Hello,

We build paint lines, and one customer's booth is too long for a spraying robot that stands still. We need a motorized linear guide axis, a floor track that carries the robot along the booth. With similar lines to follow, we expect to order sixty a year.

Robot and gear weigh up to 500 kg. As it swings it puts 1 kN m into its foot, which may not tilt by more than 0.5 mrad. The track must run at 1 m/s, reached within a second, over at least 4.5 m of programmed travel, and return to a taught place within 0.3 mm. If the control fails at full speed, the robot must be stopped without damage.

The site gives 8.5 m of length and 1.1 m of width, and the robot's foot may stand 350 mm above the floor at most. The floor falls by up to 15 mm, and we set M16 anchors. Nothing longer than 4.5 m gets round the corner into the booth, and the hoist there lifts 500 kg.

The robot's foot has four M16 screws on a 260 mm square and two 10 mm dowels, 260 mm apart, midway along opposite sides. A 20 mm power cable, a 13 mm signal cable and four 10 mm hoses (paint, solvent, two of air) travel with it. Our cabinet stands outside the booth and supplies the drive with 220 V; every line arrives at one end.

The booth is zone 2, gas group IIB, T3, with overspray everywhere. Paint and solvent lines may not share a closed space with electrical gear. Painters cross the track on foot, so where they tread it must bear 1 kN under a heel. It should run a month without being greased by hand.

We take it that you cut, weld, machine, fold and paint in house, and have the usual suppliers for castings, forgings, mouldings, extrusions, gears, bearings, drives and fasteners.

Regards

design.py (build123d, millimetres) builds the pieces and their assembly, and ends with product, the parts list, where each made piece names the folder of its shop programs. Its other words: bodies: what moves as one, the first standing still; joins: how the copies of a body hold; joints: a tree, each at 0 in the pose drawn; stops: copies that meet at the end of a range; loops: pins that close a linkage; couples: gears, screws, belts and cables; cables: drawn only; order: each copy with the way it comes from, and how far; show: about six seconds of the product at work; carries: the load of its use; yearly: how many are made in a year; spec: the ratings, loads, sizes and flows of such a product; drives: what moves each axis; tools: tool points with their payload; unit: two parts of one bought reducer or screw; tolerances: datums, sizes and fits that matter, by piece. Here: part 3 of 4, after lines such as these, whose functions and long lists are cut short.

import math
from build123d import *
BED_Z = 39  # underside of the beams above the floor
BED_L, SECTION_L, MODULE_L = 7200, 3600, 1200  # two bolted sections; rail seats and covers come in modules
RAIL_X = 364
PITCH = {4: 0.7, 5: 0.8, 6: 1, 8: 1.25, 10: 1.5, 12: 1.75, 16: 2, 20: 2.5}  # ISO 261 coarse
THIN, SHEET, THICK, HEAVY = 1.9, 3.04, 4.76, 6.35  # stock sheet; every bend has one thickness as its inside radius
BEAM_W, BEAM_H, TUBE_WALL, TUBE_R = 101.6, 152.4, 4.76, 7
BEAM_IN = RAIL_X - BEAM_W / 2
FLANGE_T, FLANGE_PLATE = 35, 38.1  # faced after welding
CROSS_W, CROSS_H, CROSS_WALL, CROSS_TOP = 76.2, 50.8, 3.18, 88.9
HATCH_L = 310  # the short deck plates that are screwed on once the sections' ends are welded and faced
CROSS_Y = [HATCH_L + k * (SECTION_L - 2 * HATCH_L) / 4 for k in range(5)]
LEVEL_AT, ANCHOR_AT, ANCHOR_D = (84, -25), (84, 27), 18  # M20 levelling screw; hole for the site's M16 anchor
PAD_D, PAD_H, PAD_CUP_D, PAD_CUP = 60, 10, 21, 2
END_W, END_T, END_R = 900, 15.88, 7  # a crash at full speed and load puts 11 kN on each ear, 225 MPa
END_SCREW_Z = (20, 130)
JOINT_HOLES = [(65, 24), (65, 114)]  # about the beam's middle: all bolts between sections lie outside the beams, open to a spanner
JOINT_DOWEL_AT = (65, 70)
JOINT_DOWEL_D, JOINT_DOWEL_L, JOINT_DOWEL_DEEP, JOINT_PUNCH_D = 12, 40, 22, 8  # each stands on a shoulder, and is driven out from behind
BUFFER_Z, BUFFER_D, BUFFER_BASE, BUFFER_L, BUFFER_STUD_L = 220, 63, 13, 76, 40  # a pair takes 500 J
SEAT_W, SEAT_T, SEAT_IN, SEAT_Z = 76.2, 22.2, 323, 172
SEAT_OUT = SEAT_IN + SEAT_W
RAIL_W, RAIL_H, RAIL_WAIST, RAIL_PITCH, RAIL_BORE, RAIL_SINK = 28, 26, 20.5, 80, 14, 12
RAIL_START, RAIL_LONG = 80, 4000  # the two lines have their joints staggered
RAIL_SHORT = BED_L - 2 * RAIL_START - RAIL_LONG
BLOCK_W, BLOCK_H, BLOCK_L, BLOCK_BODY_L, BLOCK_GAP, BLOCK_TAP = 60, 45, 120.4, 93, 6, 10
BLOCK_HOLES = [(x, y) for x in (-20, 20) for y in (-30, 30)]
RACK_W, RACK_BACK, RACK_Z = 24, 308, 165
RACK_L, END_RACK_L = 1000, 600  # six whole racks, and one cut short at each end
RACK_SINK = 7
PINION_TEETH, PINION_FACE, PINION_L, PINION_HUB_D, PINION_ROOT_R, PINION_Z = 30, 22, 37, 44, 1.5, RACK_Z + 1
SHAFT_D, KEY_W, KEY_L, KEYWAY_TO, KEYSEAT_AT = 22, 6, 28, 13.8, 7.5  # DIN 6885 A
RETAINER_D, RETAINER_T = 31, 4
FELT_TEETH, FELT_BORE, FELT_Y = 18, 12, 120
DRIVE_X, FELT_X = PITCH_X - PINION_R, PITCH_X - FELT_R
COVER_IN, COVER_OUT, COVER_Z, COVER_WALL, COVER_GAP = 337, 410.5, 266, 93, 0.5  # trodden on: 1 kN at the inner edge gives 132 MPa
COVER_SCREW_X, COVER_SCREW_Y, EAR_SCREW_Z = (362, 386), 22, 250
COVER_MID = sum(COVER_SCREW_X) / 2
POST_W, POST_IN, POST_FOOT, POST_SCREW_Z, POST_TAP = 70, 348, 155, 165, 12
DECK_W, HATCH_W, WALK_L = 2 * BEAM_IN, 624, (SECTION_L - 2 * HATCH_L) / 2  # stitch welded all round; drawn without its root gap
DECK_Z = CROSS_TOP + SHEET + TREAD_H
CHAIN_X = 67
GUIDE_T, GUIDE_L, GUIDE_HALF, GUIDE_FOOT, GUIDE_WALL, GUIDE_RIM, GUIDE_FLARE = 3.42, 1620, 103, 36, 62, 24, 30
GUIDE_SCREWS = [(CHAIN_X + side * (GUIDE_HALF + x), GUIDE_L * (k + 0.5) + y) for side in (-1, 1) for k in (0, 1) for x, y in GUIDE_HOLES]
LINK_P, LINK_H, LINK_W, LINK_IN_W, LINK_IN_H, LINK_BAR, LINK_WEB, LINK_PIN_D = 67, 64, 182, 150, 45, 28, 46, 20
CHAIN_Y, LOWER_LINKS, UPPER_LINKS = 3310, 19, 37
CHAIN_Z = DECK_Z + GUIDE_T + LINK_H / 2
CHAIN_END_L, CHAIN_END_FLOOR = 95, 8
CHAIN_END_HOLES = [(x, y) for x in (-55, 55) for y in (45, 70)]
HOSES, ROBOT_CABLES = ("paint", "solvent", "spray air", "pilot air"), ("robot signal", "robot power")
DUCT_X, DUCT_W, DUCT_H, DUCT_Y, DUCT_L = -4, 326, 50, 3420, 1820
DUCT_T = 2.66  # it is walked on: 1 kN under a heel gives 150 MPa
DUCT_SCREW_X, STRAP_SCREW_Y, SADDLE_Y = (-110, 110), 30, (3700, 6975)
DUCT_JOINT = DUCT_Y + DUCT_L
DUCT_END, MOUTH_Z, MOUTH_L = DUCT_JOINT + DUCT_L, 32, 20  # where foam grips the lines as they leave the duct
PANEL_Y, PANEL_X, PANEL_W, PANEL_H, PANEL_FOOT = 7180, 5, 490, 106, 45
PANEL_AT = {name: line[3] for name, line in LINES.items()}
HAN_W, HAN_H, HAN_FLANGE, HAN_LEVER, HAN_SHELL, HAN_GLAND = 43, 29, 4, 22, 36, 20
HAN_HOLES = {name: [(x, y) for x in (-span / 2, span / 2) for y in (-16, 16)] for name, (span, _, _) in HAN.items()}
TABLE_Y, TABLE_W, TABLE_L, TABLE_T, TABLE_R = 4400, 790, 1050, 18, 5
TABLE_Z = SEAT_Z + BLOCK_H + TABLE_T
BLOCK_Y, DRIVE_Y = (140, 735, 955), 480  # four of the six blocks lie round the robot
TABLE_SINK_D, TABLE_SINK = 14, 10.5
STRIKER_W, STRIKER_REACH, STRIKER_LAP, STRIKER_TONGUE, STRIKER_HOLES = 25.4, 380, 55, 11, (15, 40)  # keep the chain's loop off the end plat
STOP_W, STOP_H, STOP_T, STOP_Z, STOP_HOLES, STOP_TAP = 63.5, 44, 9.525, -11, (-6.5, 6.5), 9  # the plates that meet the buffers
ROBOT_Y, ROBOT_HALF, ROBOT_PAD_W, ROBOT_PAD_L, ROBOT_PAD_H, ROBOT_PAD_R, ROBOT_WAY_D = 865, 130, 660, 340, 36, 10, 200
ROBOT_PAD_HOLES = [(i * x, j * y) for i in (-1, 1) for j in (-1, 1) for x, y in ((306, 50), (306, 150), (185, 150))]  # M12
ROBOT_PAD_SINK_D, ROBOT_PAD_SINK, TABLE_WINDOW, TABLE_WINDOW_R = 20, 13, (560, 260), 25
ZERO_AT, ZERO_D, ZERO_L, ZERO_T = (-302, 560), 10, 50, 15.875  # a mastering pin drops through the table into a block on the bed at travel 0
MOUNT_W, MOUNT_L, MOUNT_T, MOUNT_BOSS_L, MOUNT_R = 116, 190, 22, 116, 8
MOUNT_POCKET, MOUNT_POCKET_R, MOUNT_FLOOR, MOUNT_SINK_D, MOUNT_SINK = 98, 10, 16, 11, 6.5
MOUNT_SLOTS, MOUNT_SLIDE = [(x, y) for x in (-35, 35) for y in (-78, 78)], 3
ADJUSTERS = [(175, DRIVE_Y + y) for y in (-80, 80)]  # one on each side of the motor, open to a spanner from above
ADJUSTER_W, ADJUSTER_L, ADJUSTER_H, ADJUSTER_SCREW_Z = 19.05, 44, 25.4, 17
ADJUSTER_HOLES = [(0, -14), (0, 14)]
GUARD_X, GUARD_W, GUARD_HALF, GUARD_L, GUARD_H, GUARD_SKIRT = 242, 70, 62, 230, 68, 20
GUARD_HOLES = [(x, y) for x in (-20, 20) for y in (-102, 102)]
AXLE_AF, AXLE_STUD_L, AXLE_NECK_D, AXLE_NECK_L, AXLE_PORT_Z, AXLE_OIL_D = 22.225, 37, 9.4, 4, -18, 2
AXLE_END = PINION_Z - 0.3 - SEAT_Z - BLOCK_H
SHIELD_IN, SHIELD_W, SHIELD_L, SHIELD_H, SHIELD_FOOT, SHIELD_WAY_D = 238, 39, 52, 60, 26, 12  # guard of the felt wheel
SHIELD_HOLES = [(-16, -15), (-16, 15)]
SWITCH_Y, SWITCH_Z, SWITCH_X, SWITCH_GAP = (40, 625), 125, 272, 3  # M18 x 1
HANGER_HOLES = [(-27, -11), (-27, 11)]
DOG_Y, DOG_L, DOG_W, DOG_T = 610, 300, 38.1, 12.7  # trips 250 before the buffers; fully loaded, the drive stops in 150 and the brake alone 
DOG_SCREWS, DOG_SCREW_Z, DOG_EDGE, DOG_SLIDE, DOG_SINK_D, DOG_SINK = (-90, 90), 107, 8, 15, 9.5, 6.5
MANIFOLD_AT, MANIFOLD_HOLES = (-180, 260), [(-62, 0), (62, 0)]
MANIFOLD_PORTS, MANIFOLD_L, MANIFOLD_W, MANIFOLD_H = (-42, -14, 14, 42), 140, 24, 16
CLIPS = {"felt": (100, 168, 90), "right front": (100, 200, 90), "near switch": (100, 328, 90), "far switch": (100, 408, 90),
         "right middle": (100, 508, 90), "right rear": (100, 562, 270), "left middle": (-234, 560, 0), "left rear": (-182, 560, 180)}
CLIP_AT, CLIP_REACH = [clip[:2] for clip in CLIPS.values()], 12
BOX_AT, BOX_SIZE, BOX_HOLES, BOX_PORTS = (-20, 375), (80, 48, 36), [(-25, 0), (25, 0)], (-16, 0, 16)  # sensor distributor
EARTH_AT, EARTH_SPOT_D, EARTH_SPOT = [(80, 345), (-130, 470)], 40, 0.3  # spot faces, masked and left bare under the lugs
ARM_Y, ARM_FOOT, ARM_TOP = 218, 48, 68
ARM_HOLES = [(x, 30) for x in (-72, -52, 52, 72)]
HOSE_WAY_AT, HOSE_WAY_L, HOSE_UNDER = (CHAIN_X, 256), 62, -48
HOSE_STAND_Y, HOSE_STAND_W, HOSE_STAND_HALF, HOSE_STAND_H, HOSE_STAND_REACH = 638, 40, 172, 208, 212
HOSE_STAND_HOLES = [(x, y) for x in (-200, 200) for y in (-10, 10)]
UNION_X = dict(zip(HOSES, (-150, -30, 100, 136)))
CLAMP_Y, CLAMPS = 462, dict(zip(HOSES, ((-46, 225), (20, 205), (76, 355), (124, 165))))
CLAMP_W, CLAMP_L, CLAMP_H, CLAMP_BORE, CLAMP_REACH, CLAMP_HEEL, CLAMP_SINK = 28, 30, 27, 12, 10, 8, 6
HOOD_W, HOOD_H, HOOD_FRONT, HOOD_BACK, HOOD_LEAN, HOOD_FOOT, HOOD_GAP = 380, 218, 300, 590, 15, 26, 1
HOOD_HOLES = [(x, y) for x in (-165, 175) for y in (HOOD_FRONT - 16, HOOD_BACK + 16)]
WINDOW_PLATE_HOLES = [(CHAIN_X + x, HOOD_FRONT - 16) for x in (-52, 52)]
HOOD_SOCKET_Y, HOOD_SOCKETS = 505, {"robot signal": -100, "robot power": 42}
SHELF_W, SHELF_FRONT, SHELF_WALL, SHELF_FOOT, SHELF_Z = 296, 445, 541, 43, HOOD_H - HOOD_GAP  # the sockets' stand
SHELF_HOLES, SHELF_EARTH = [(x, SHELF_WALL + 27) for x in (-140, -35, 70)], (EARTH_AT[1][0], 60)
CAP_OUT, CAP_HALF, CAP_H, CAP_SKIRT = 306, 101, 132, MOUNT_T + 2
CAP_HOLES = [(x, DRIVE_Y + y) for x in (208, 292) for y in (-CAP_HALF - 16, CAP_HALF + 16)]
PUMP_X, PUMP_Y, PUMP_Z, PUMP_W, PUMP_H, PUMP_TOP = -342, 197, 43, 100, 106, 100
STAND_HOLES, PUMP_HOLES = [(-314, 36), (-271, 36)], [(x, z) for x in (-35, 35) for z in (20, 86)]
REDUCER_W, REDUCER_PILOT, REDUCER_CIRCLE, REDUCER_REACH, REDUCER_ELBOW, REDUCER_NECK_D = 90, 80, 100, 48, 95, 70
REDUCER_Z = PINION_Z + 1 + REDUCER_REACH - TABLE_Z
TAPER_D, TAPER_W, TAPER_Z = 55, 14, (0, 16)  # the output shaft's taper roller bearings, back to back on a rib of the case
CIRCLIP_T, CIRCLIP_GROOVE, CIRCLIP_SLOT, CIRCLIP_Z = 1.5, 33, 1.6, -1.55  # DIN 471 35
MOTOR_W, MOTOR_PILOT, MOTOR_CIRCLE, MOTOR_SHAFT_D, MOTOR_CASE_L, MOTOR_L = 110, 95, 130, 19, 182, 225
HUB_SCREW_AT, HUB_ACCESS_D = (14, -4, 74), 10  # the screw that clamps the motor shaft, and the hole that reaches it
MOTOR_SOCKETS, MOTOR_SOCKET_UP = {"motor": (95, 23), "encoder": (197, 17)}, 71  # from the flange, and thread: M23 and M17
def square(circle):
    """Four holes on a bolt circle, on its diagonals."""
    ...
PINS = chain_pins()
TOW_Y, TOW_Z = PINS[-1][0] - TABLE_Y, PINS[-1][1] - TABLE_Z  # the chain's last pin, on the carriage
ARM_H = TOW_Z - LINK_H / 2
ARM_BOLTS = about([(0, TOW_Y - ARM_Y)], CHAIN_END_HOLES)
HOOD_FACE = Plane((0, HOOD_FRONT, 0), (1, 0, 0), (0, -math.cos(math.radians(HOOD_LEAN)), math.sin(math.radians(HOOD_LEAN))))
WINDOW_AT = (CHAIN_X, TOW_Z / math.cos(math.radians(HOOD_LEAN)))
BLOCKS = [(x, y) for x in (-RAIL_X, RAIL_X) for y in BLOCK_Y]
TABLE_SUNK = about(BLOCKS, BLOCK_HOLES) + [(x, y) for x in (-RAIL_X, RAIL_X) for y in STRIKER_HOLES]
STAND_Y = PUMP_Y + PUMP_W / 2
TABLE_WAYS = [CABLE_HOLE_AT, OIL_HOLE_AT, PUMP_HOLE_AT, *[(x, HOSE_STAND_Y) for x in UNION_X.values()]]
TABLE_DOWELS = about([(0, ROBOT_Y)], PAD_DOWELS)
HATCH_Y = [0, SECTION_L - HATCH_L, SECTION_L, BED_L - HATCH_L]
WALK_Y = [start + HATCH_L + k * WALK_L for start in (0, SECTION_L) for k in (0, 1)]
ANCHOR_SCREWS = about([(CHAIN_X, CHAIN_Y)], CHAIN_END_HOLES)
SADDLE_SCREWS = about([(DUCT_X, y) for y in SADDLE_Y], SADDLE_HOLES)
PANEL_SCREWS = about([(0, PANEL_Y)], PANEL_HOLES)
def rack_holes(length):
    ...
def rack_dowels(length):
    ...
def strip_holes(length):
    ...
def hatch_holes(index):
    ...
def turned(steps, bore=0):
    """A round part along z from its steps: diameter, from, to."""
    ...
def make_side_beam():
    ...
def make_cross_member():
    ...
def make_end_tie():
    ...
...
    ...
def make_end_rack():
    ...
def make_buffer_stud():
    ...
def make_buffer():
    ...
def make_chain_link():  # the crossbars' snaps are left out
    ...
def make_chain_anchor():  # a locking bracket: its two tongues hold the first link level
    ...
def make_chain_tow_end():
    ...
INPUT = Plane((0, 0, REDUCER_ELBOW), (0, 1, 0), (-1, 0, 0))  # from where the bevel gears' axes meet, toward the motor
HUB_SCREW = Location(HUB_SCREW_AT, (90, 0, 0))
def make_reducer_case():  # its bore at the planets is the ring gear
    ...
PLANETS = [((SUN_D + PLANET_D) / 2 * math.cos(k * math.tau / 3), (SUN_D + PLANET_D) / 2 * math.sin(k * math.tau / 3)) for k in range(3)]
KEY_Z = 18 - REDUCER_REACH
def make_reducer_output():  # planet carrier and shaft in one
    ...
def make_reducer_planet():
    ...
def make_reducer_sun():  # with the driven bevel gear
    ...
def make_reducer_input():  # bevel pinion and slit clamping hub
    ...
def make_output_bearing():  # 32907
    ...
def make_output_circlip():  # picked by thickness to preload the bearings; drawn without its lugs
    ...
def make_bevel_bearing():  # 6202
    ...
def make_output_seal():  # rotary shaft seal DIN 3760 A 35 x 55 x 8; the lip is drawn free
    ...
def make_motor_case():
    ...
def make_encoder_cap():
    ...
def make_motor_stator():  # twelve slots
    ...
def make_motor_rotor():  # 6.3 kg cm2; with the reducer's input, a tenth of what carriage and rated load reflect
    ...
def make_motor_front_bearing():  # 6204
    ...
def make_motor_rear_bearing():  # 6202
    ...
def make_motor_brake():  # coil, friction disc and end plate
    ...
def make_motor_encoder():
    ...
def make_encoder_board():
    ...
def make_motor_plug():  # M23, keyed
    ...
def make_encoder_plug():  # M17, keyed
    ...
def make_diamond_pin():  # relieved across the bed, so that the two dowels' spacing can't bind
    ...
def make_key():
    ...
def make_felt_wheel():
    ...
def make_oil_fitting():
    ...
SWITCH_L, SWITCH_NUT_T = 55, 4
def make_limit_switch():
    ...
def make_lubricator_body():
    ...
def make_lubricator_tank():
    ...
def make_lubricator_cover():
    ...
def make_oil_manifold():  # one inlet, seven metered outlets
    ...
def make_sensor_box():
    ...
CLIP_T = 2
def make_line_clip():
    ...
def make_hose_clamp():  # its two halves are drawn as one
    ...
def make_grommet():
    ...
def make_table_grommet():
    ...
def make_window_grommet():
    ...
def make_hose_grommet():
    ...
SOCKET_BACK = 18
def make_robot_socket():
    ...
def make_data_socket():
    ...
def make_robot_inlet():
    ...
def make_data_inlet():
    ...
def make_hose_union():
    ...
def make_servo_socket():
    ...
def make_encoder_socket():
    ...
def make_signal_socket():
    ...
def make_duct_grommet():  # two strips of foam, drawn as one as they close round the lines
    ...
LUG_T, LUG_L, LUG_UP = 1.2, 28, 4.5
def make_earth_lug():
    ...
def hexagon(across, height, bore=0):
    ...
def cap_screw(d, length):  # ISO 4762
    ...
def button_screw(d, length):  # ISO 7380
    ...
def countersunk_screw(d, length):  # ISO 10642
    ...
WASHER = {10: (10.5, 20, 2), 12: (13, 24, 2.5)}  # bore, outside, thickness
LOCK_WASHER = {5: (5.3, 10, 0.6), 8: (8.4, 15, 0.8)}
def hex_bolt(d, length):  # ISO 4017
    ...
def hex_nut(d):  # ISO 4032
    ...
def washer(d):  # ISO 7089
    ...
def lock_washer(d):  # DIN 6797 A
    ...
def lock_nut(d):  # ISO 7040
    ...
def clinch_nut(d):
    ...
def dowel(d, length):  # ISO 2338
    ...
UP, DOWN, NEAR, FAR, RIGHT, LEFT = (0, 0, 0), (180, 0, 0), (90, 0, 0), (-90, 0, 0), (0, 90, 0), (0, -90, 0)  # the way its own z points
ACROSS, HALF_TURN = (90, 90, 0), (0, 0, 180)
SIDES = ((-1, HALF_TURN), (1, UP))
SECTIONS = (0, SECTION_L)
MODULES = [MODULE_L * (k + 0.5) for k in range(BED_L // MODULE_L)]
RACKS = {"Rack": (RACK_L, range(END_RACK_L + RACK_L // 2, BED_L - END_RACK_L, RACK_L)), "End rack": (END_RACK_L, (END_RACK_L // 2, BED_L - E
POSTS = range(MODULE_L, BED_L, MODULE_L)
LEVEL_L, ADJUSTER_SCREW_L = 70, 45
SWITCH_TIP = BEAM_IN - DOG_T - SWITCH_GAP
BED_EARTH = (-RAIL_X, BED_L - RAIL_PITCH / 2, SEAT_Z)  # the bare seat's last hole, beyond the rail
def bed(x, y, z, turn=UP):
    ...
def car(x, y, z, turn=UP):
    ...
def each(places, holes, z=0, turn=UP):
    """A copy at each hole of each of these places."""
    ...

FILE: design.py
def layout():
    at, ground, top = {}, [bed(0, 0, 0)], [car(0, 0, 0)]
    at["Side beam"] = [bed(s * RAIL_X, y + SECTION_L / 2, BEAM_H / 2, HALF_TURN) for y in SECTIONS for s, _ in SIDES]
    at["Cross member"] = [bed(0, start + y, CROSS_TOP - CROSS_H / 2, HALF_TURN if y > SECTION_L / 2 else UP) for start in SECTIONS for y in CROSS_Y]
    faces = [(start + y, turn) for start in SECTIONS for y, turn in ((FLANGE_T / 2, UP), (SECTION_L - FLANGE_T / 2, HALF_TURN))]
    for name, hand in (("Joint flange", 1), ("Mating flange", -1)):  # each end of a section has one of each, milled face outward
        at[name] = [bed(s * RAIL_X, y, 0, turn) * Rot(*NEAR) for k, (y, _) in enumerate(faces) for s, turn in SIDES if s == hand * (-1) ** k]
    at["End tie"] = [bed(0, y, CROSS_TOP, turn) for y, turn in faces]
    at["Foot plate"] = [bed(s * RAIL_X, start + y, 0, turn) for start in SECTIONS for s, turn in SIDES for y in CROSS_Y]
    at["Levelling pad"] = each(at["Foot plate"], [LEVEL_AT], -BED_Z)
    at["Levelling screw"] = each(at["Foot plate"], [LEVEL_AT], PAD_H - PAD_CUP + LEVEL_L - BED_Z)
    at["Levelling nut"] = each(at["Foot plate"], [LEVEL_AT])
    at["Rail seat"] = [bed(s * RAIL_X, y, BEAM_H, turn) for y in MODULES for s, turn in SIDES]
    at["Zero block"] = [bed(-SEAT_IN, TABLE_Y + ZERO_AT[1], BEAM_H)]
    at["Joint dowel"], at["Diamond pin"] = ([place * Pos(*JOINT_DOWEL_AT, FLANGE_T / 2 - JOINT_DOWEL_DEEP)] for place in at["Joint flange"][1:3])
    at["Joint screw"] = [bed(s * (RAIL_X + x), SECTION_L - FLANGE_T, z, NEAR) for s, _ in SIDES for x, z in JOINT_HOLES]
    at["Joint nut"] = [bed(s * (RAIL_X + x), SECTION_L + FLANGE_T, z, FAR) for s, _ in SIDES for x, z in JOINT_HOLES]

    at["Walk plate"] = [bed(0, y, CROSS_TOP) for y in WALK_Y]
    for name, y in zip(("Near hatch", "Chain hatch", "Duct hatch", "Far hatch"), HATCH_Y):
        at[name] = [bed(0, y, CROSS_TOP)]
    at["Hatch screw"] = [bed(x, start + y, CROSS_TOP + SHEET) for k, start in enumerate(HATCH_Y) for x, y in hatch_holes(k)]

    at["Long rail"] = [bed(-RAIL_X, RAIL_START, SEAT_Z), bed(RAIL_X, RAIL_START + RAIL_SHORT, SEAT_Z)]
    at["Short rail"] = [bed(-RAIL_X, RAIL_START + RAIL_LONG, SEAT_Z), bed(RAIL_X, RAIL_START, SEAT_Z)]
    rail_holes = [(s * RAIL_X, y) for s, _ in SIDES for y in range(RAIL_START + RAIL_PITCH // 2, BED_L - RAIL_START, RAIL_PITCH)]
    at["Rail screw"] = each(ground, rail_holes, SEAT_Z + RAIL_H - RAIL_SINK)
    at["Rail plug"] = each(ground, rail_holes, SEAT_Z + RAIL_H)
    for name, (length, middles) in RACKS.items():
        for piece, z in ((f"{name} seat", BEAM_H), (name, RACK_Z), (f"{name} strip", RACK_Z + RACK_W)):
            at[piece] = [bed(RACK_BACK, y, z) for y in middles]
        for piece, holes, z in (("Rack screw", rack_holes, RACK_W - RACK_SINK), ("Rack dowel", rack_dowels, -10), ("Strip screw", strip_holes, RACK_W + THIN)):
            at[piece] = at.get(piece, []) + each(at[name], holes(length), z)
    at["Limit dog"] = [bed(BEAM_IN - DOG_T, y, DOG_SCREW_Z, (90, -90, 0)) for y in (DOG_Y, BED_L - DOG_Y)]
    at["Dog screw"] = each(at["Limit dog"], [(x, 0) for x in DOG_SCREWS], -DOG_SINK)

    at["End plate"] = [bed(0, 0, 0, NEAR), bed(0, BED_L, 0, HALF_TURN) * Rot(*NEAR)]
    end_holes, ears = [(s * RAIL_X, z) for s, _ in SIDES for z in END_SCREW_Z], [(s * RAIL_X, BUFFER_Z) for s, _ in SIDES]
    at["End screw"] = each(at["End plate"], end_holes, END_T)
    at["Buffer"] = at["Buffer stud"] = each(at["End plate"], ears, 0, DOWN)
    at["Buffer washer"] = each(at["End plate"], ears, END_T)
    at["Buffer nut"] = each(at["End plate"], ears, END_T + WASHER[12][2])
    at["Cover cleat"] = [bed(s * COVER_MID, y, COVER_Z - THICK, turn) for y, turn in ((0, UP), (BED_L, HALF_TURN)) for s, _ in SIDES]
    at["Cleat screw"] = [place * Location((x, -END_T, z), NEAR) for place in at["Cover cleat"] for x, z in CLEAT_HOLES]
    at["Cover post"] = [bed(s * SEAT_OUT, y, POST_FOOT, turn) for s, turn in SIDES for y in POSTS]
    at["Post screw"] = [place * Location((HEAVY, y, POST_SCREW_Z - POST_FOOT), RIGHT) for place in at["Cover post"] for y in (-COVER_SCREW_Y, COVER_SCREW_Y)]
    at["Rail cover"] = [bed(s * RAIL_X, y, COVER_Z, turn) for s, turn in SIDES for y in MODULES]
    at["Cover screw"] = each(at["Rail cover"], COVER_HOLES)

    at["Chain guide"] = [bed(CHAIN_X + s * GUIDE_HALF, GUIDE_L * (k + 0.5), DECK_Z, turn) for s, turn in SIDES for k in (0, 1)]
    at["Guide screw"] = each(ground, GUIDE_SCREWS, DECK_Z + GUIDE_T)
    at["Chain anchor"] = [bed(CHAIN_X, CHAIN_Y, CHAIN_Z)]
    at["Anchor screw"] = each(at["Chain anchor"], CHAIN_END_HOLES, CHAIN_END_FLOOR - LINK_H / 2)
    at["Chain link"] = [bed(CHAIN_X, y, z, (heading, 0, 0)) for y, z, heading in PINS[:-1]]
    at["Cable duct"] = [bed(DUCT_X, DUCT_JOINT, DECK_Z, turn) for _, turn in SIDES]
    at["Duct strap"] = [bed(DUCT_X, DUCT_JOINT, DECK_Z + DUCT_H)]
    at["Duct saddle"] = [bed(DUCT_X, y, DECK_Z) for y in SADDLE_Y]
    at["Duct screw"] = each(at["Duct strap"], STRAP_HOLES, THIN) + each(at["Duct saddle"], [(x, 0) for x in DUCT_SCREW_X], DUCT_H + THIN)
    at["Duct nut"] = each(at["Duct screw"], [(0, 0)], -THIN - DUCT_T, DOWN)
    at["Duct grommet"] = [bed(0, DUCT_END, DECK_Z)]
    at["Socket panel"] = [bed(0, PANEL_Y, DECK_Z)]
    at["Deck screw"] = each(ground, SADDLE_SCREWS + PANEL_SCREWS, DECK_Z + THIN)
    at["Deck nut"] = each(ground, GUIDE_SCREWS + ANCHOR_SCREWS + SADDLE_SCREWS + PANEL_SCREWS, DECK_Z - SHEET, DOWN)

    def on_panel(*names):
        return [bed(PANEL_AT[name][0], PANEL_Y, DECK_Z + PANEL_AT[name][1], FAR) for name in names]

    def fit_connector(piece, name, places, sheet):
        at[piece] = places
        at["Socket screw"] = at.get("Socket screw", []) + each(places, HAN_HOLES[name], HAN_FLANGE)
        at["Socket nut"] = at.get("Socket nut", []) + each(places, HAN_HOLES[name], -sheet, DOWN)

    for piece, name in zip(("Data inlet", "Robot inlet"), ROBOT_CABLES):
        fit_connector(piece, name, on_panel(name), THIN)
    at["Hose union"] = on_panel(*HOSES) + each(top, [(x, HOSE_STAND_Y) for x in UNION_X.values()], HOSE_STAND_H + THICK)
    at["Servo socket"], at["Encoder socket"], at["Signal socket"] = on_panel("motor"), on_panel("encoder"), on_panel("switches")
    at["Panel nut"] = each(on_panel("switches", "encoder", *HOSES), [(0, 0)], -THIN, DOWN) + each(at["Hose union"][len(HOSES):], [(0, 0)], -THICK, DOWN)
    at["Servo socket nut"] = each(at["Servo socket"], [(0, 0)], -THIN, DOWN)
    at["Earth lug"] = [*[bed(x, PANEL_Y - THIN, DECK_Z + z, (90, 0, turn)) for (x, z), turn in ((PANEL_EARTH, 90), (PANEL_BOND, 0))], bed(*BED_EARTH, HALF_TURN),
                       *[car(x, y, -EARTH_SPOT, (0, 0, turn)) for (x, y), turn in zip(EARTH_AT, (180, 270))], car(SHELF_EARTH[0], SHELF_WALL, SHELF_EARTH[1], (90, 0, 90))]
    at["Earth washer"] = each(at["Earth lug"], [(0, 0)], LUG_T)  # each lug lies on bare or plated metal; the washer only locks its screw
    at["Earth screw"] = each(at["Earth washer"], [(0, 0)], LOCK_WASHER[8][2])
    at["Earth nut"] = each(at["Earth lug"][:2], [(0, 0)], -THIN, DOWN) + each(at["Earth lug"][-1:], [(0, 0)], -SHEET, DOWN)

    fixed = set(at)
    at["Table"] = top
    at["Guide block"] = [car(x, y, -TABLE_T - BLOCK_H, HALF_TURN if y == BLOCK_Y[-1] else UP) for x, y in BLOCKS]
    at["Table screw"] = each(top, TABLE_SUNK, -TABLE_SINK)
    at["Striker"] = [car(s * RAIL_X, 0, -TABLE_T) for s, _ in SIDES]
    at["Stop plate"] = [car(s * RAIL_X, y, STOP_Z, turn) for y, turn in ((-STRIKER_REACH, NEAR), (TABLE_L, FAR)) for s, _ in SIDES]
    at["Stop screw"] = each(at["Stop plate"], [(x, 0) for x in STOP_HOLES], STOP_T)
    at["Robot pad"] = [car(0, ROBOT_Y, ROBOT_PAD_H)]
    at["Pad screw"] = each(at["Robot pad"], ROBOT_PAD_HOLES, -ROBOT_PAD_SINK)
    at["Pad dowel"] = each(top, TABLE_DOWELS, -14)
    at["Reducer mount"] = [car(DRIVE_X, DRIVE_Y, 0)]
    at["Mount washer"] = each(at["Reducer mount"], MOUNT_SLOTS, MOUNT_T)
    at["Mount screw"] = each(at["Reducer mount"], MOUNT_SLOTS, MOUNT_T + WASHER[10][2])
    at["Mesh adjuster"] = each(top, ADJUSTERS)
    at["Adjuster screw"] = each(at["Mesh adjuster"], ADJUSTER_HOLES, ADJUSTER_H)
    at["Push screw"] = [car(DRIVE_X - MOUNT_W / 2 - ADJUSTER_SCREW_L, y, ADJUSTER_SCREW_Z, LEFT) for _, y in ADJUSTERS]
    at["Push screw nut"] = [car(x - ADJUSTER_W / 2, y, ADJUSTER_SCREW_Z, LEFT) for x, y in ADJUSTERS]
    reducer = car(DRIVE_X, DRIVE_Y, REDUCER_Z)
    at["Reducer case"] = at["Reducer output"] = at["Reducer sun"] = [reducer]
    at["Reducer planet"] = each([reducer], PLANETS)
    at["Reducer input"] = [reducer * INPUT.location]
    at["Hub screw"] = [reducer * INPUT.location * HUB_SCREW]
    at["Output bearing"] = [reducer * Pos(0, 0, z) for z in TAPER_Z]
    at["Output circlip"] = [reducer * Pos(0, 0, CIRCLIP_Z)]
    at["Output seal"] = [reducer * Pos(0, 0, -10)]
    at["Bevel bearing"] = [reducer * Pos(0, 0, 57), reducer * INPUT.location * Pos(0, 0, 34)]
    at["Reducer screw"] = each([reducer], square(REDUCER_CIRCLE), MOUNT_SINK - MOUNT_FLOOR, DOWN)
    at["Key"] = [reducer * Pos(KEYSEAT_AT, 0, KEY_Z)]
    at["Pinion"] = [car(DRIVE_X, DRIVE_Y, PINION_Z - TABLE_Z)]
    at["Pinion retainer"] = each(at["Pinion"], [(0, 0)], 0, DOWN)
    at["Pinion washer"] = each(at["Pinion retainer"], [(0, 0)], RETAINER_T)
    at["Pinion screw"] = each(at["Pinion washer"], [(0, 0)], LOCK_WASHER[8][2])
    motor = reducer * Location((-REDUCER_ELBOW, 0, REDUCER_ELBOW), ACROSS)
    for name in MOTOR_PARTS:
        at[name] = [motor]
    at["Motor screw"] = each([motor], square(MOTOR_CIRCLE), -12, DOWN)
    at["Motor plug"], at["Encoder plug"] = ([motor * Location((-13, MOTOR_SOCKET_UP, -back), LEFT)] for back, _ in MOTOR_SOCKETS.values())
    at["Pinion guard"] = [car(GUARD_X, DRIVE_Y, -TABLE_T, DOWN)]
    at["Guard cheek"] = each(at["Pinion guard"], [(-GUARD_W / 2, 0)], GUARD_SKIRT, ACROSS)
    at["Guard screw"] = each(at["Pinion guard"], GUARD_HOLES, THIN)
    at["Felt axle"] = [car(FELT_X, FELT_Y, -TABLE_T, (0, 0, 90))]
    at["Stud washer"], at["Stud nut"] = [car(FELT_X, FELT_Y, 0)], [car(FELT_X, FELT_Y, WASHER[12][2])]
    at["Felt wheel"] = [car(FELT_X, FELT_Y, PINION_Z - TABLE_Z)]
    at["Axle washer"] = each(at["Felt axle"], [(0, 0)], AXLE_END, DOWN)
    at["Axle screw"] = each(at["Axle washer"], [(0, 0)], 1.6)  # set with thread locker, which also shuts the oil way
    at["Oil fitting"] = each(at["Felt axle"], [(0, AXLE_AF / 2)], AXLE_PORT_Z, FAR)
    at["Felt guard"] = [car(SHIELD_IN, FELT_Y, -TABLE_T)]
    at["Felt cheek"] = each(at["Felt guard"], [(SHIELD_W / 2, y) for y in (THIN - SHIELD_L / 2, SHIELD_L / 2)], -SHIELD_H, NEAR)
    at["Guard screw"] += each(at["Felt guard"], SHIELD_HOLES, -THIN, DOWN)
    at["Switch hanger"] = [car(SWITCH_X, y, -TABLE_T) for y in SWITCH_Y]
    at["Hanger screw"] = each(at["Switch hanger"], HANGER_HOLES, -THICK, DOWN)
    at["Limit switch"] = [car(SWITCH_TIP, y, SWITCH_Z - TABLE_Z, RIGHT) for y in SWITCH_Y]
    at["Switch nut"] = [car(x, y, SWITCH_Z - TABLE_Z, turn) for x, turn in ((SWITCH_X, RIGHT), (SWITCH_X - THICK, LEFT)) for y in SWITCH_Y]
    at["Oil manifold"] = [car(*MANIFOLD_AT, -TABLE_T)]
    at["Manifold screw"] = each(at["Oil manifold"], MANIFOLD_HOLES, -MANIFOLD_H, DOWN)
    at["Line clip"] = [car(x, y, -TABLE_T, (0, 0, side)) for x, y, side in CLIPS.values()]
    at["Clip screw"] = each(top, CLIP_AT, -TABLE_T - CLIP_T, DOWN)
    at["Hose clamp"] = [car(x, CLAMP_Y, -TABLE_T, (0, 0, side)) for x, side in CLAMPS.values()]
    at["Clamp screw"] = each(at["Hose clamp"], [(0, 0)], CLAMP_SINK - CLAMP_H, DOWN)  # set with thread locker
    at["Sensor box"] = [car(*BOX_AT, 0)]
    at["Box screw"] = each(at["Sensor box"], BOX_HOLES, MANIFOLD_H)
    at["Pump stand"] = [car(0, STAND_Y, 0)]
    at["Lubricator body"] = at["Lubricator tank"] = at["Lubricator cover"] = [car(PUMP_X, PUMP_Y, PUMP_Z)]
    at["Lubricator screw"] = [car(PUMP_X + x, STAND_Y + HEAVY, PUMP_Z + z, FAR) for x, z in PUMP_HOLES]
    at["Chain arm"] = [car(CHAIN_X, ARM_Y, 0)]
    at["Bracket screw"] = each(at["Pump stand"], STAND_HOLES, HEAVY) + each(at["Chain arm"], ARM_HOLES, THICK)
    at["Chain tow end"] = [car(CHAIN_X, TOW_Y, TOW_Z)]
    at["Tow screw"] = each(at["Chain tow end"], CHAIN_END_HOLES, CHAIN_END_FLOOR - LINK_H / 2)
    at["Tow nut"] = each(at["Chain arm"], ARM_BOLTS, ARM_H - THICK, DOWN)
    at["Hood"] = at["Reducer cap"] = at["Window plate"] = at["Socket stand"] = top
    at["Hose stand"] = [car(0, HOSE_STAND_Y, 0)]
    at["Stand washer"] = each(top, SHELF_HOLES, SHEET) + each(at["Hose stand"], HOSE_STAND_HOLES, THICK)  # bond the plated stands to the table's bare threads
    at["Stand screw"] = each(at["Stand washer"], [(0, 0)], LOCK_WASHER[5][2])
    for piece, name in zip(("Data socket", "Robot socket"), ROBOT_CABLES):
        fit_connector(piece, name, [car(HOOD_SOCKETS[name], HOOD_SOCKET_Y, SHELF_Z)], SHEET)
    at["Left cheek"], at["Right cheek"] = [car(-HOOD_W / 2, 0, 0, ACROSS)], [car(HOOD_W / 2 - THIN, 0, 0, ACROSS)]
    at["Cap cheek"] = [car(CAP_OUT - THIN, DRIVE_Y, CAP_SKIRT, ACROSS)]
    at["Grommet"] = each(at["Felt guard"], [(0, 0)], AXLE_PORT_Z, LEFT)
    at["Table grommet"], at["Hose grommet"] = each(top, TABLE_WAYS, -TABLE_T), each(top, [HOSE_WAY_AT], -TABLE_T)
    at["Window grommet"] = each([top[0] * HOOD_FACE.location], [WINDOW_AT])
    at["Hood washer"] = each(top, HOOD_HOLES + CAP_HOLES + WINDOW_PLATE_HOLES, THIN)  # on masked spots; these covers carry no electrical part
    at["Hood screw"] = each(at["Hood washer"], [(0, 0)], LOCK_WASHER[5][2])
    return at, [name for name in at if name not in fixed]


MOTOR_PARTS = ("Motor case", "Motor stator", "Motor rotor", "Motor front bearing", "Motor rear bearing", "Motor brake", "Motor encoder", "Encoder board", "Encoder cap")
REDUCER_PARTS = ("Reducer case", "Reducer output", "Reducer planet", "Reducer sun", "Reducer input", "Output bearing", "Output circlip", "Bevel bearing", "Output seal")
AT, RIDING = layout()


def placed(name, piece):
    return [place * piece for place in AT[name]]


if __name__ == "__main__":
    assembly = Compound(children=[
        *placed("Side beam", make_side_beam()),  # Side beam
        *placed("Cross member", make_cross_member()),  # Cross member
        *placed("Joint flange", make_joint_flange()),  # Joint flange
        *placed("Mating flange", make_mating_flange()),  # Mating flange
        *placed("End tie", make_end_tie()),  # End tie
        *placed("Foot plate", make_foot_plate()),  # Foot plate
        *placed("Levelling pad", make_levelling_pad()),  # Levelling pad
        *placed("Levelling screw", hex_bolt(20, LEVEL_L)),  # Levelling screw
        *placed("Levelling nut", hex_nut(20)),  # Levelling nut
        *placed("Rail seat", make_rail_seat()),  # Rail seat
        AT["Zero block"][0] * make_zero_block(),  # Zero block-1
        AT["Joint dowel"][0] * dowel(JOINT_DOWEL_D, JOINT_DOWEL_L),  # Joint dowel-1
        AT["Diamond pin"][0] * make_diamond_pin(),  # Diamond pin-1
        *placed("Joint screw", cap_screw(12, 90)),  # Joint screw
        *placed("Joint nut", hex_nut(12)),  # Joint nut
        *placed("Walk plate", make_walk_plate()),  # Walk plate
        AT["Near hatch"][0] * make_near_hatch(),  # Near hatch-1
        AT["Chain hatch"][0] * make_chain_hatch(),  # Chain hatch-1
        AT["Duct hatch"][0] * make_duct_hatch(),  # Duct hatch-1
        AT["Far hatch"][0] * make_far_hatch(),  # Far hatch-1
        *placed("Hatch screw", button_screw(5, 10)),  # Hatch screw
        *placed("Long rail", make_long_rail()),  # Long rail
        *placed("Short rail", make_short_rail()),  # Short rail
        *placed("Rail screw", cap_screw(8, 25)),  # Rail screw
        *placed("Rail plug", make_rail_plug()),  # Rail plug
        *placed("Rack seat", make_rack_seat()),  # Rack seat
        *placed("Rack", make_rack()),  # Rack
        *placed("Rack strip", make_rack_strip()),  # Rack strip
        *placed("Rack screw", cap_screw(6, 25)),  # Rack screw
        *placed("Rack dowel", dowel(6, 32)),  # Rack dowel
        *placed("Strip screw", button_screw(4, 8)),  # Strip screw
        *placed("End rack seat", make_end_rack_seat()),  # End rack seat
        *placed("End rack", make_end_rack()),  # End rack
        *placed("End rack strip", make_end_rack_strip()),  # End rack strip
        *placed("Limit dog", make_limit_dog()),  # Limit dog
        *placed("Dog screw", cap_screw(5, 12)),  # Dog screw
        *placed("End plate", make_end_plate()),  # End plate
        *placed("End screw", cap_screw(16, 40)),  # End screw
        *placed("Buffer", make_buffer()),  # Buffer
        *placed("Buffer stud", make_buffer_stud()),  # Buffer stud
        *placed("Buffer washer", washer(12)),  # Buffer washer
        *placed("Buffer nut", hex_nut(12)),  # Buffer nut
        *placed("Cover cleat", make_cover_cleat()),  # Cover cleat
        *placed("Cleat screw", cap_screw(5, 25)),  # Cleat screw
        *placed("Cover post", make_cover_post()),  # Cover post
        *placed("Post screw", button_screw(6, 16)),  # Post screw
        *placed("Rail cover", make_rail_cover()),  # Rail cover
        *placed("Cover screw", button_screw(5, 10)),  # Cover screw
        *placed("Chain guide", make_chain_guide()),  # Chain guide
        *placed("Guide screw", countersunk_screw(5, 10)),  # Guide screw
        AT["Chain anchor"][0] * make_chain_anchor(),  # Chain anchor-1
        *placed("Anchor screw", button_screw(5, 20)),  # Anchor screw
        *placed("Chain link", make_chain_link()),  # Chain link
        *placed("Cable duct", make_cable_duct()),  # Cable duct
        AT["Duct strap"][0] * make_duct_strap(),  # Duct strap-1
        *placed("Duct saddle", make_duct_saddle()),  # Duct saddle
        *placed("Duct screw", button_screw(4, 8)),  # Duct screw
        *placed("Duct nut", clinch_nut(4)),  # Duct nut
        AT["Duct grommet"][0] * make_duct_grommet(),  # Duct grommet-1
        AT["Socket panel"][0] * make_socket_panel(),  # Socket panel-1
        *placed("Deck screw", button_screw(5, 8)),  # Deck screw
        *placed("Deck nut", clinch_nut(5)),  # Deck nut
        AT["Robot socket"][0] * make_robot_socket(),  # Robot socket-1
        AT["Data socket"][0] * make_data_socket(),  # Data socket-1
        AT["Robot inlet"][0] * make_robot_inlet(),  # Robot inlet-1
        AT["Data inlet"][0] * make_data_inlet(),  # Data inlet-1
        *placed("Socket screw", button_screw(4, 10)),  # Socket screw
        *placed("Socket nut", clinch_nut(4)),  # Socket nut
        *placed("Hose union", make_hose_union()),  # Hose union
        AT["Servo socket"][0] * make_servo_socket(),  # Servo socket-1
        AT["Encoder socket"][0] * make_encoder_socket(),  # Encoder socket-1
        AT["Signal socket"][0] * make_signal_socket(),  # Signal socket-1
        *placed("Panel nut", hexagon(19, SWITCH_NUT_T, 16)),  # Panel nut
        AT["Servo socket nut"][0] * hexagon(24, SWITCH_NUT_T, 20),  # Servo socket nut-1
        *placed("Earth lug", make_earth_lug()),  # Earth lug
        *placed("Earth washer", lock_washer(8)),  # Earth washer
        *placed("Earth screw", cap_screw(8, 12)),  # Earth screw
        *placed("Earth nut", hex_nut(8)),  # Earth nut
        AT["Table"][0] * make_table(),  # Table-1
        *placed("Guide block", make_guide_block()),  # Guide block
        *placed("Table screw", cap_screw(8, 16)),  # Table screw
        *placed("Striker", make_striker()),  # Striker
        *placed("Stop plate", make_stop_plate()),  # Stop plate
        *placed("Stop screw", countersunk_screw(5, 16)),  # Stop screw
        AT["Robot pad"][0] * make_robot_pad(),  # Robot pad-1
        *placed("Pad screw", cap_screw(12, 40)),  # Pad screw
        *placed("Pad dowel", dowel(10, 24)),  # Pad dowel
        AT["Reducer mount"][0] * make_reducer_mount(),  # Reducer mount-1
        *placed("Mount washer", washer(10)),  # Mount washer
        *placed("Mount screw", cap_screw(10, 40)),  # Mount screw
        *placed("Mesh adjuster", make_mesh_adjuster()),  # Mesh adjuster
        *placed("Adjuster screw", cap_screw(6, 35)),  # Adjuster screw
        *placed("Push screw", hex_bolt(8, ADJUSTER_SCREW_L)),  # Push screw
        *placed("Push screw nut", hex_nut(8)),  # Push screw nut
        AT["Reducer case"][0] * make_reducer_case(),  # Reducer case-1
        AT["Reducer output"][0] * make_reducer_output(),  # Reducer output-1
        AT["Reducer sun"][0] * make_reducer_sun(),  # Reducer sun-1
        *placed("Reducer planet", make_reducer_planet()),  # Reducer planet
        AT["Reducer input"][0] * make_reducer_input(),  # Reducer input-1
        AT["Hub screw"][0] * cap_screw(5, 16),  # Hub screw-1
        *placed("Output bearing", make_output_bearing()),  # Output bearing
        AT["Output circlip"][0] * make_output_circlip(),  # Output circlip-1
        AT["Output seal"][0] * make_output_seal(),  # Output seal-1

        *placed("Bevel bearing", make_bevel_bearing()),  # Bevel bearing
        *placed("Reducer screw", cap_screw(6, 20)),  # Reducer screw
        AT["Key"][0] * make_key(),  # Key-1
        AT["Pinion"][0] * make_pinion(),  # Pinion-1
        AT["Pinion retainer"][0] * make_pinion_retainer(),  # Pinion retainer-1
        AT["Pinion washer"][0] * lock_washer(8),  # Pinion washer-1
        AT["Pinion screw"][0] * cap_screw(8, 20),  # Pinion screw-1
        AT["Motor case"][0] * make_motor_case(),  # Motor case-1
        AT["Motor stator"][0] * make_motor_stator(),  # Motor stator-1
        AT["Motor rotor"][0] * make_motor_rotor(),  # Motor rotor-1
        AT["Motor front bearing"][0] * make_motor_front_bearing(),  # Motor front bearing-1
        AT["Motor rear bearing"][0] * make_motor_rear_bearing(),  # Motor rear bearing-1
        AT["Motor brake"][0] * make_motor_brake(),  # Motor brake-1
        AT["Motor encoder"][0] * make_motor_encoder(),  # Motor encoder-1
        AT["Encoder board"][0] * make_encoder_board(),  # Encoder board-1
        AT["Encoder cap"][0] * make_encoder_cap(),  # Encoder cap-1
        *placed("Motor screw", cap_screw(8, 25)),  # Motor screw
        AT["Motor plug"][0] * make_motor_plug(),  # Motor plug-1
        AT["Encoder plug"][0] * make_encoder_plug(),  # Encoder plug-1
        AT["Pinion guard"][0] * make_pinion_guard(),  # Pinion guard-1
        AT["Guard cheek"][0] * make_guard_cheek(),  # Guard cheek-1
        *placed("Guard screw", button_screw(5, 10)),  # Guard screw
        AT["Felt axle"][0] * make_felt_axle(),  # Felt axle-1
        AT["Stud washer"][0] * washer(12),  # Stud washer-1
        AT["Stud nut"][0] * lock_nut(12),  # Stud nut-1
        AT["Felt wheel"][0] * make_felt_wheel(),  # Felt wheel-1
        AT["Axle washer"][0] * turned([(18, 0, 1.6)], 6.4),  # Axle washer-1
        AT["Axle screw"][0] * button_screw(6, 12),  # Axle screw-1
        AT["Oil fitting"][0] * make_oil_fitting(),  # Oil fitting-1
        AT["Felt guard"][0] * make_felt_guard(),  # Felt guard-1
        *placed("Felt cheek", make_felt_cheek()),  # Felt cheek
        *placed("Switch hanger", make_switch_hanger()),  # Switch hanger
        *placed("Hanger screw", button_screw(6, 12)),  # Hanger screw
        *placed("Limit switch", make_limit_switch()),  # Limit switch
        *placed("Switch nut", hexagon(24, SWITCH_NUT_T, 18)),  # Switch nut
        AT["Oil manifold"][0] * make_oil_manifold(),  # Oil manifold-1
        *placed("Manifold screw", cap_screw(5, 25)),  # Manifold screw
        *placed("Line clip", make_line_clip()),  # Line clip
        *placed("Clip screw", button_screw(5, 10)),  # Clip screw
        *placed("Hose clamp", make_hose_clamp()),  # Hose clamp
        *placed("Clamp screw", cap_screw(6, 35)),  # Clamp screw
        AT["Sensor box"][0] * make_sensor_box(),  # Sensor box-1
        *placed("Box screw", cap_screw(5, 25)),  # Box screw
        AT["Pump stand"][0] * make_pump_stand(),  # Pump stand-1
        AT["Lubricator body"][0] * make_lubricator_body(),  # Lubricator body-1
        AT["Lubricator tank"][0] * make_lubricator_tank(),  # Lubricator tank-1
        AT["Lubricator cover"][0] * make_lubricator_cover(),  # Lubricator cover-1
        *placed("Lubricator screw", cap_screw(6, 16)),  # Lubricator screw
        AT["Chain arm"][0] * make_chain_arm(),  # Chain arm-1
        *placed("Bracket screw", cap_screw(8, 16)),  # Bracket screw
        AT["Chain tow end"][0] * make_chain_tow_end(),  # Chain tow end-1
        *placed("Tow screw", button_screw(5, 20)),  # Tow screw
        *placed("Tow nut", lock_nut(5)),  # Tow nut
        AT["Hood"][0] * make_hood(),  # Hood-1
        AT["Reducer cap"][0] * make_reducer_cap(),  # Reducer cap-1
        AT["Left cheek"][0] * make_left_cheek(),  # Left cheek-1
        AT["Right cheek"][0] * make_right_cheek(),  # Right cheek-1
        AT["Cap cheek"][0] * make_cap_cheek(),  # Cap cheek-1
        AT["Window plate"][0] * make_window_plate(),  # Window plate-1
        AT["Socket stand"][0] * make_socket_stand(),  # Socket stand-1
        AT["Hose stand"][0] * make_hose_stand(),  # Hose stand-1
        *placed("Stand washer", lock_washer(5)),  # Stand washer
        *placed("Stand screw", cap_screw(5, 16)),  # Stand screw
        AT["Grommet"][0] * make_grommet(),  # Grommet-1
        AT["Hose grommet"][0] * make_hose_grommet(),  # Hose grommet-1
        *placed("Table grommet", make_table_grommet()),  # Table grommet
        AT["Window grommet"][0] * make_window_grommet(),  # Window grommet-1
        *placed("Hood washer", lock_washer(5)),  # Hood washer
        *placed("Hood screw", button_screw(5, 10)),  # Hood screw
    ])


# ---------------------------------------------------------------- the product

def copies(*names):
    return [f"{name}-{k + 1}" for name in names for k in range(len(AT[name]))]


def earth_stud(k):
    return [f"Earth {name}-{k}" for name in ("lug", "washer", "screw")]


def point(place):
    return [round(v, 4) for v in place.position]


def made(name, finish, material="mild steel S235", **more):
    return {name: {"folder": name.lower().replace(" ", "_"), "material": material, "finish": finish, **more}}


def unit(name, material, finish, grams, *threads):
    return {"bought": name, "material": material, "finish": finish, "grams": grams, **({"threads": list(threads)} if threads else {})}


def socket_thread(socket):
    back, d = MOTOR_SOCKETS[socket]
    return thread(d, (-13, MOTOR_SOCKET_UP, -back), (-25, MOTOR_SOCKET_UP, -back), True, 1)


def thread(d, start, end, male=False, pitch=None):
    return {"male": male, "d": d, "pitch": pitch or PITCH[d], "from": list(start), "to": list(end)}


WHITE, BLACK, OILED, BLACKENED, ZINC = "#e9e7dd paint", "#161618 paint", "#57502f oiled steel", "blackened steel", "zinc steel"
GUIDE = "profile rail guide size 30 with long ball blocks, 47.3 kN"
RACK = "helical rack module 2, 24 x 24 x 1000, right hand, hardened and ground, grade 7"
CHAIN = "pre-cambered drag chain 45 x 150, R125, pitch 67, self-supporting over 3.5 m with 2 kg/m, with nine separators a link, one locking and one pivoting end bracket"
REDUCER = "right-angle planetary reducer, size 90, 10:1, 100 N m, output shaft on taper rollers"
ZONE = "IP65, Ex ec IIB T3"  # for a ventilated spray booth, zone 2
MOTOR = f"AC servo motor 220 V 1500 W, 4.8 N m, 3000 rpm, with 24 V 8 N m brake and battery-free multi-turn absolute encoder (17 + 16 bits), {ZONE}"
LUBRICATOR = f"electric oil lubricator 24 V 12 W, 0.35 l, {ZONE}"
BUFFER = "cellular polyurethane crash buffer 63 x 63, 250 J at 15 kN, with M12 stud"

PIECES = {}
for name in ("Side beam", "Cross member", "End tie", "Joint flange", "Mating flange", "Zero block", "Foot plate", "Rack seat", "End rack seat", "Walk plate", "Near hatch", "Chain hatch", "Duct hatch",
             "Far hatch", "Chain guide", "Cover post", "Cover cleat", "Rail cover", "Table", "Chain arm", "Pump stand"):
    PIECES |= made(name, WHITE)
for name in ("Rack strip", "End rack strip", "Duct saddle", "Duct strap", "Hood", "Left cheek", "Right cheek", "Window plate", "Reducer cap", "Cap cheek"):
    PIECES |= made(name, WHITE, "steel DC01")
for name in ("Pinion guard", "Guard cheek", "Felt guard", "Felt cheek"):
    PIECES |= made(name, BLACK, "steel DC01")
for name in ("Levelling pad", "Limit dog", "Striker", "Stop plate", "Reducer mount", "Mesh adjuster", "Pinion retainer"):
    PIECES |= made(name, BLACKENED, "steel C45")
PIECES |= made("Rail seat", OILED) | made("Socket panel", ZINC, "steel DC01") | made("Robot pad", "ground steel")
PIECES |= made("Cable duct", BLACK) | made("Socket stand", ZINC) | made("Hose stand", ZINC)
PIECES |= made("End plate", WHITE, "structural steel S355") | made("Switch hanger", BLACK) | made("Pinion", "oiled steel", "case-hardening steel 16MnCr5")
PIECES |= made("Felt axle", ZINC, "free-cutting steel 11SMnPb30", threads=[thread(12, (0, 0, AXLE_NECK_L), (0, 0, AXLE_STUD_L), True)])
PIECES |= {
    "Long rail": unit(GUIDE, "bearing steel", BLACKENED, 17880),
    "Short rail": unit(GUIDE, "bearing steel", BLACKENED, 13590),
    "Guide block": unit(GUIDE, "bearing steel", "ground steel", 1160, *[thread(8, (x, y, BLOCK_H), (x, y, BLOCK_H - BLOCK_TAP)) for x, y in BLOCK_HOLES]),
    "Rail plug": unit("rail hole plug C8", "acetal (POM)", "black plastic", 0.6),
    **{name: unit(RACK + ("" if length == RACK_L else f", cut to {length}"), "steel C45", BLACKENED, round(4.1 * length),
                  *[thread(4, (x, y, RACK_W), (x, y, RACK_W - 9)) for x, y in strip_holes(length)]) for name, (length, _) in RACKS.items()},
    "Buffer stud": unit(BUFFER, "steel", ZINC, 190, thread(12, (0, 0, 0), (0, 0, -BUFFER_STUD_L), True)),
    "Buffer": unit(BUFFER, "TPU", "black rubber", 110),
    "Chain link": unit(CHAIN, "PA6-GF30", "black plastic", 203),
    "Chain anchor": unit(CHAIN, "PA6-GF30", "black plastic", 450),
    "Chain tow end": unit(CHAIN, "PA6-GF30", "black plastic", 420),
    "Reducer case": unit(REDUCER, "aluminium", "aluminium", 3500, *[thread(6, (x, y, 0), (x, y, 13)) for x, y in square(REDUCER_CIRCLE)],
                         *[thread(8, (-REDUCER_ELBOW, y, REDUCER_ELBOW + z), (15 - REDUCER_ELBOW, y, REDUCER_ELBOW + z)) for y, z in square(MOTOR_CIRCLE)]),
    "Reducer output": unit(REDUCER, "alloy steel 42CrMo4", "ground steel", 680, thread(8, (0, 0, -REDUCER_REACH), (0, 0, 19 - REDUCER_REACH))),
    "Reducer planet": unit(REDUCER, "case-hardening steel 16MnCr5", "ground steel", 85),
    "Reducer sun": unit(REDUCER, "case-hardening steel 16MnCr5", "ground steel", 110),
    "Reducer input": unit(REDUCER, "case-hardening steel 16MnCr5", "ground steel", 380, thread(5, (HUB_SCREW_AT[0], 0.75, HUB_SCREW_AT[2]), (HUB_SCREW_AT[0], 14, HUB_SCREW_AT[2]))),
    "Output bearing": unit(REDUCER, "bearing steel", "ground steel", 123),
    "Output circlip": unit(REDUCER, "spring steel", BLACKENED, 4),
    "Bevel bearing": unit(REDUCER, "bearing steel", "ground steel", 45),
    "Output seal": unit(REDUCER, "rubber NBR", "black rubber", 10),
    "Motor case": unit(MOTOR, "aluminium", "black paint", 1500, socket_thread("motor")),
    "Motor stator": unit(MOTOR, "electrical steel", "copper", 3200),
    "Motor rotor": unit(MOTOR, "steel", "ground steel", 1900),
    "Motor front bearing": unit(MOTOR, "bearing steel", "ground steel", 105),
    "Motor rear bearing": unit(MOTOR, "bearing steel", "ground steel", 45),
    "Motor brake": unit(MOTOR, "steel", ZINC, 1400),
    "Motor encoder": unit(MOTOR, "PBT-GF30", "black plastic", 60),
    "Encoder board": unit(MOTOR, "FR4", "green plastic", 8),
    "Encoder cap": unit(MOTOR, "PBT-GF30", "black plastic", 300, socket_thread("encoder")),
    "Motor plug": unit(f"M23 cable plug, 6 sleeves, 630 V 20 A, {ZONE}", "brass", "nickel", 110, thread(23, (0, 0, 0), (0, 0, 12), pitch=1)),
    "Encoder plug": unit(f"M17 cable plug, 9 sleeves, 60 V 3 A, {ZONE}", "brass", "nickel", 55, thread(17, (0, 0, 0), (0, 0, 12), pitch=1)),
    "Diamond pin": unit("hardened diamond locating pin 12 m6 x 40", "bearing steel", "ground steel", 30),
    "Key": unit("parallel key DIN 6885 A 6 x 6 x 28", "steel C45", "steel", 8),
    "Felt wheel": unit("felt lubricating pinion module 2, 18 teeth, left hand", "felt", "#d8cfae felt", 12),
    "Axle washer": unit("large washer ISO 7093 M6", "steel", ZINC, 3),
    "Oil fitting": unit("push-in fitting M5 for 4 mm tube", "brass", "nickel", 5, thread(5, (0, 0, 0), (0, 0, -4), True)),
    "Limit switch": unit(f"inductive proximity sensor M18 x 1, 24 V 0.2 A, 5 mm flush, normally closed, {ZONE}", "brass", "nickel", 60, thread(18, (0, 0, -1), (0, 0, -47), True, 1)),
    "Switch nut": unit("sensor nut M18 x 1", "brass", "nickel", 8, thread(18, (0, 0, 0), (0, 0, SWITCH_NUT_T), pitch=1)),
    "Lubricator body": unit(LUBRICATOR, "aluminium", "black paint", 1100, *[thread(6, (x, PUMP_W / 2, z), (x, PUMP_W / 2 - 12, z)) for x, z in PUMP_HOLES]),
    "Lubricator tank": unit(LUBRICATOR, "PA6", "#e0c440 plastic", 350),
    "Lubricator cover": unit(LUBRICATOR, "PA6", "#77756f plastic", 300),
    "Oil manifold": unit("metering oil manifold, 7 outlets for 4 mm tube", "brass", "brass", 450),
    "Sensor box": unit(f"M12 distribution box 24 V 4 A, 3 ports, {ZONE}", "PA6", "grey plastic", 110),
    "Line clip": unit("nylon line clip 7 mm", "PA6", "black plastic", 1),
    "Hose clamp": unit("pipe clamp DIN 3015-1, size 1, 12 mm, smooth bore", "PA6", "black plastic", 14),
    "Grommet": unit("rubber grommet 7 x 12", "rubber EPDM", "black rubber", 1),
    "Table grommet": unit("rubber sleeve grommet 20 x 24", "rubber EPDM", "black rubber", 4),
    "Window grommet": unit("oblong rubber grommet 156 x 34", "rubber EPDM", "black rubber", 8),
    "Hose grommet": unit("oblong rubber sleeve grommet 62 x 24", "rubber EPDM", "black rubber", 8),
    "Duct grommet": unit("self-adhesive foam cable grommet strip 20 x 35, two lengths", "foam", "black rubber", 40),
    "Robot socket": unit(f"heavy-duty bulkhead connector size 24 B, 24 sleeves and earth, 500 V 16 A, {ZONE}", "aluminium", "#a9aaa5 paint", 290),
    "Data socket": unit(f"heavy-duty bulkhead connector size 10 B, 42 sleeves and earth, 250 V 10 A, {ZONE}", "aluminium", "#a9aaa5 paint", 190),
    "Robot inlet": unit(f"heavy-duty feed-through connector size 24 B with gland, 24 pins and earth, 500 V 16 A, {ZONE}", "aluminium", "#a9aaa5 paint", 420),
    "Data inlet": unit(f"heavy-duty feed-through connector size 10 B with gland, 42 pins and earth, 250 V 10 A, {ZONE}", "aluminium", "#a9aaa5 paint", 280),
    "Hose union": unit("bulkhead union M16 x 1.5 for 10 mm hose", "stainless steel 316", "stainless steel", 60, thread(16, (0, 0, 0), (0, 0, -SOCKET_BACK), True, 1.5)),
    "Servo socket": unit(f"M23 panel connector, 6 pins, sealed back, 630 V 20 A, {ZONE}", "brass", "nickel", 70, thread(20, (0, 0, 0), (0, 0, -SOCKET_BACK), True, 1.5)),
    "Encoder socket": unit(f"M17 panel connector, 9 pins, sealed back, 60 V 3 A, {ZONE}", "brass", "nickel", 40, thread(16, (0, 0, 0), (0, 0, -SOCKET_BACK), True, 1.5)),
    "Signal socket": unit(f"M12 panel connector, 8 pins, sealed back, 30 V 2 A, {ZONE}", "brass", "nickel", 25, thread(16, (0, 0, 0), (0, 0, -SOCKET_BACK), True, 1.5)),
    "Panel nut": unit("panel nut M16 x 1.5", "brass", "nickel", 4, thread(16, (0, 0, 0), (0, 0, SWITCH_NUT_T), pitch=1.5)),
    "Servo socket nut": unit("panel nut M20 x 1.5", "brass", "nickel", 7, thread(20, (0, 0, 0), (0, 0, SWITCH_NUT_T), pitch=1.5)),
    "Earth lug": unit("ring terminal M8, 10 mm2", "copper", "tin", 5),
    "Earth washer": unit("toothed lock washer DIN 6797 A M8", "spring steel", ZINC, 0.6),
    "Pinion washer": unit("toothed lock washer DIN 6797 A M8", "spring steel", ZINC, 0.6),
    "Hood washer": unit("toothed lock washer DIN 6797 A M5", "spring steel", ZINC, 0.2),
    "Stand washer": unit("toothed lock washer DIN 6797 A M5", "spring steel", ZINC, 0.2),
    "Levelling screw": {"bought": "ISO4017 M20x70", "finish": BLACKENED},
    "Levelling nut": {"bought": "ISO4032 M20", "finish": BLACKENED},
    "Joint dowel": {"bought": "ISO2338 12x40", "finish": "ground steel"},
    "Joint screw": {"bought": "ISO4762 M12x90", "finish": BLACKENED},
    "Joint nut": {"bought": "ISO4032 M12", "finish": ZINC},
    "Hatch screw": {"bought": "ISO7380 M5x10", "finish": ZINC},
    "Rail screw": {"bought": "ISO4762 M8x25", "finish": BLACKENED},
    "Rack screw": {"bought": "ISO4762 M6x25", "finish": BLACKENED},
    "Rack dowel": {"bought": "ISO2338 6x32", "finish": "ground steel"},
    "Strip screw": {"bought": "ISO7380 M4x8", "finish": ZINC},
    "Dog screw": {"bought": "ISO4762 M5x12", "finish": BLACKENED},
    "End screw": {"bought": "ISO4762 M16x40", "finish": BLACKENED},
    "Buffer washer": {"bought": "ISO7089 M12", "finish": ZINC},
    "Buffer nut": {"bought": "ISO4032 M12", "finish": ZINC},
    "Cleat screw": {"bought": "ISO4762 M5x25", "finish": BLACKENED},
    "Post screw": {"bought": "ISO7380 M6x16", "finish": ZINC},
    "Cover screw": {"bought": "ISO7380 M5x10", "finish": ZINC},
    "Guide screw": {"bought": "ISO10642 M5x10", "finish": BLACKENED},
    "Anchor screw": {"bought": "ISO7380 M5x20", "finish": ZINC},
    "Duct screw": {"bought": "ISO7380 M4x8", "finish": ZINC},
    "Deck screw": {"bought": "ISO7380 M5x8", "finish": ZINC},
    "Socket screw": {"bought": "ISO7380 M4x10", "finish": ZINC},
    "Earth screw": {"bought": "ISO4762 M8x12", "finish": ZINC},
    "Earth nut": {"bought": "ISO4032 M8", "finish": ZINC},
    "Table screw": {"bought": "ISO4762 M8x16", "finish": BLACKENED},
    "Pad screw": {"bought": "ISO4762 M12x40", "finish": BLACKENED},
    "Pad dowel": {"bought": "ISO2338 10x24", "finish": "ground steel"},
    "Mount washer": {"bought": "ISO7089 M10", "finish": ZINC},
    "Mount screw": {"bought": "ISO4762 M10x40", "finish": BLACKENED},
    "Adjuster screw": {"bought": "ISO4762 M6x35", "finish": BLACKENED},
    "Push screw": {"bought": "ISO4017 M8x45", "finish": ZINC},
    "Push screw nut": {"bought": "ISO4032 M8", "finish": ZINC},
    "Reducer screw": {"bought": "ISO4762 M6x20", "finish": BLACKENED},
    "Pinion screw": {"bought": "ISO4762 M8x20", "finish": BLACKENED},
    "Motor screw": {"bought": "ISO4762 M8x25", "finish": BLACKENED},
    "Guard screw": {"bought": "ISO7380 M5x10", "finish": ZINC},
    "Axle screw": {"bought": "ISO7380 M6x12", "finish": ZINC},
    "Hanger screw": {"bought": "ISO7380 M6x12", "finish": ZINC},
    "Manifold screw": {"bought": "ISO4762 M5x25", "finish": ZINC},
    "Clip screw": {"bought": "ISO7380 M5x10", "finish": ZINC},
    "Clamp screw": {"bought": "ISO4762 M6x35", "finish": BLACKENED},
    "Box screw": {"bought": "ISO4762 M5x25", "finish": ZINC},
    "Lubricator screw": {"bought": "ISO4762 M6x16", "finish": ZINC},
    "Bracket screw": {"bought": "ISO4762 M8x16", "finish": ZINC},
    "Tow screw": {"bought": "ISO7380 M5x20", "finish": BLACKENED},
    "Hood screw": {"bought": "ISO7380 M5x10", "finish": ZINC},
    "Hub screw": {"bought": "ISO4762 M5x16", "finish": BLACKENED},
    "Tow nut": {"bought": "ISO7040 M5", "finish": ZINC},
    "Stud nut": {"bought": "ISO7040 M12", "finish": ZINC},
    "Stud washer": {"bought": "ISO7089 M12", "finish": ZINC},
    "Stop screw": {"bought": "ISO10642 M5x16", "finish": BLACKENED},
    "Stand screw": {"bought": "ISO4762 M5x16", "finish": ZINC},
    "Deck nut": {"bought": "CLINCH M5", "finish": ZINC},
    "Duct nut": {"bought": "CLINCH M4", "finish": ZINC},
    "Socket nut": {"bought": "CLINCH M4", "finish": ZINC},
}

# What moves as one
TURNING = {"pinion": copies("Reducer output", "Output circlip", "Key", "Pinion", "Pinion retainer", "Pinion washer", "Pinion screw"), "sun": copies("Reducer sun"),
           "rotor": copies("Motor rotor", "Reducer input", "Hub screw"), "felt wheel": copies("Felt wheel"),
           **{f"planet {k + 1}": [copy] for k, copy in enumerate(copies("Reducer planet"))}}
ON_STANDS = copies("Socket screw")[8:] + copies("Socket nut")[8:] + copies("Hose union")[4:] + copies("Panel nut")[6:] + earth_stud(6) + ["Earth nut-3"]
CARRIAGE = [copy for copy in copies(*RIDING) if not any(copy in body for body in TURNING.values())] + ON_STANDS + earth_stud(4) + earth_stud(5)
LINKS = ["bed", *(f"link {k}" for k in range(2, len(PINS)))]  # the body of each link


def hinge(name, on, place, axis=(0, 0, 1), **more):
    return {"name": name, "type": "hinge", "on": on, "moves": name, "at": point(place), "axis": list(axis), **more}


def nuts_between(name, start, end):
    return [copy for copy, place in zip(copies(name), AT[name]) if start < place.position.Y < end]


HATCHES = copies("Near hatch", "Chain hatch", "Duct hatch", "Far hatch")
CLINCHED = {**{copy: nuts_between("Deck nut", y, y + WALK_L) for copy, y in zip(copies("Walk plate"), WALK_Y)},
            **{copy: nuts_between("Deck nut", y, y + HATCH_L) for copy, y in zip(HATCHES, HATCH_Y)},
            **{copy: nuts_between("Duct nut", y, y + DUCT_L) for copy, y in zip(copies("Cable duct"), (DUCT_Y, DUCT_JOINT))},
            "Socket panel-1": copies("Socket nut")[:8], "Socket stand-1": copies("Socket nut")[8:]}


def end_flanges(k):
    """The flanges of a section: near left, near right, far left, far right."""
    (near_right, far_left), (near_left, far_right) = half("Joint flange", k), half("Mating flange", k)
    return [near_left, near_right, far_left, far_right]
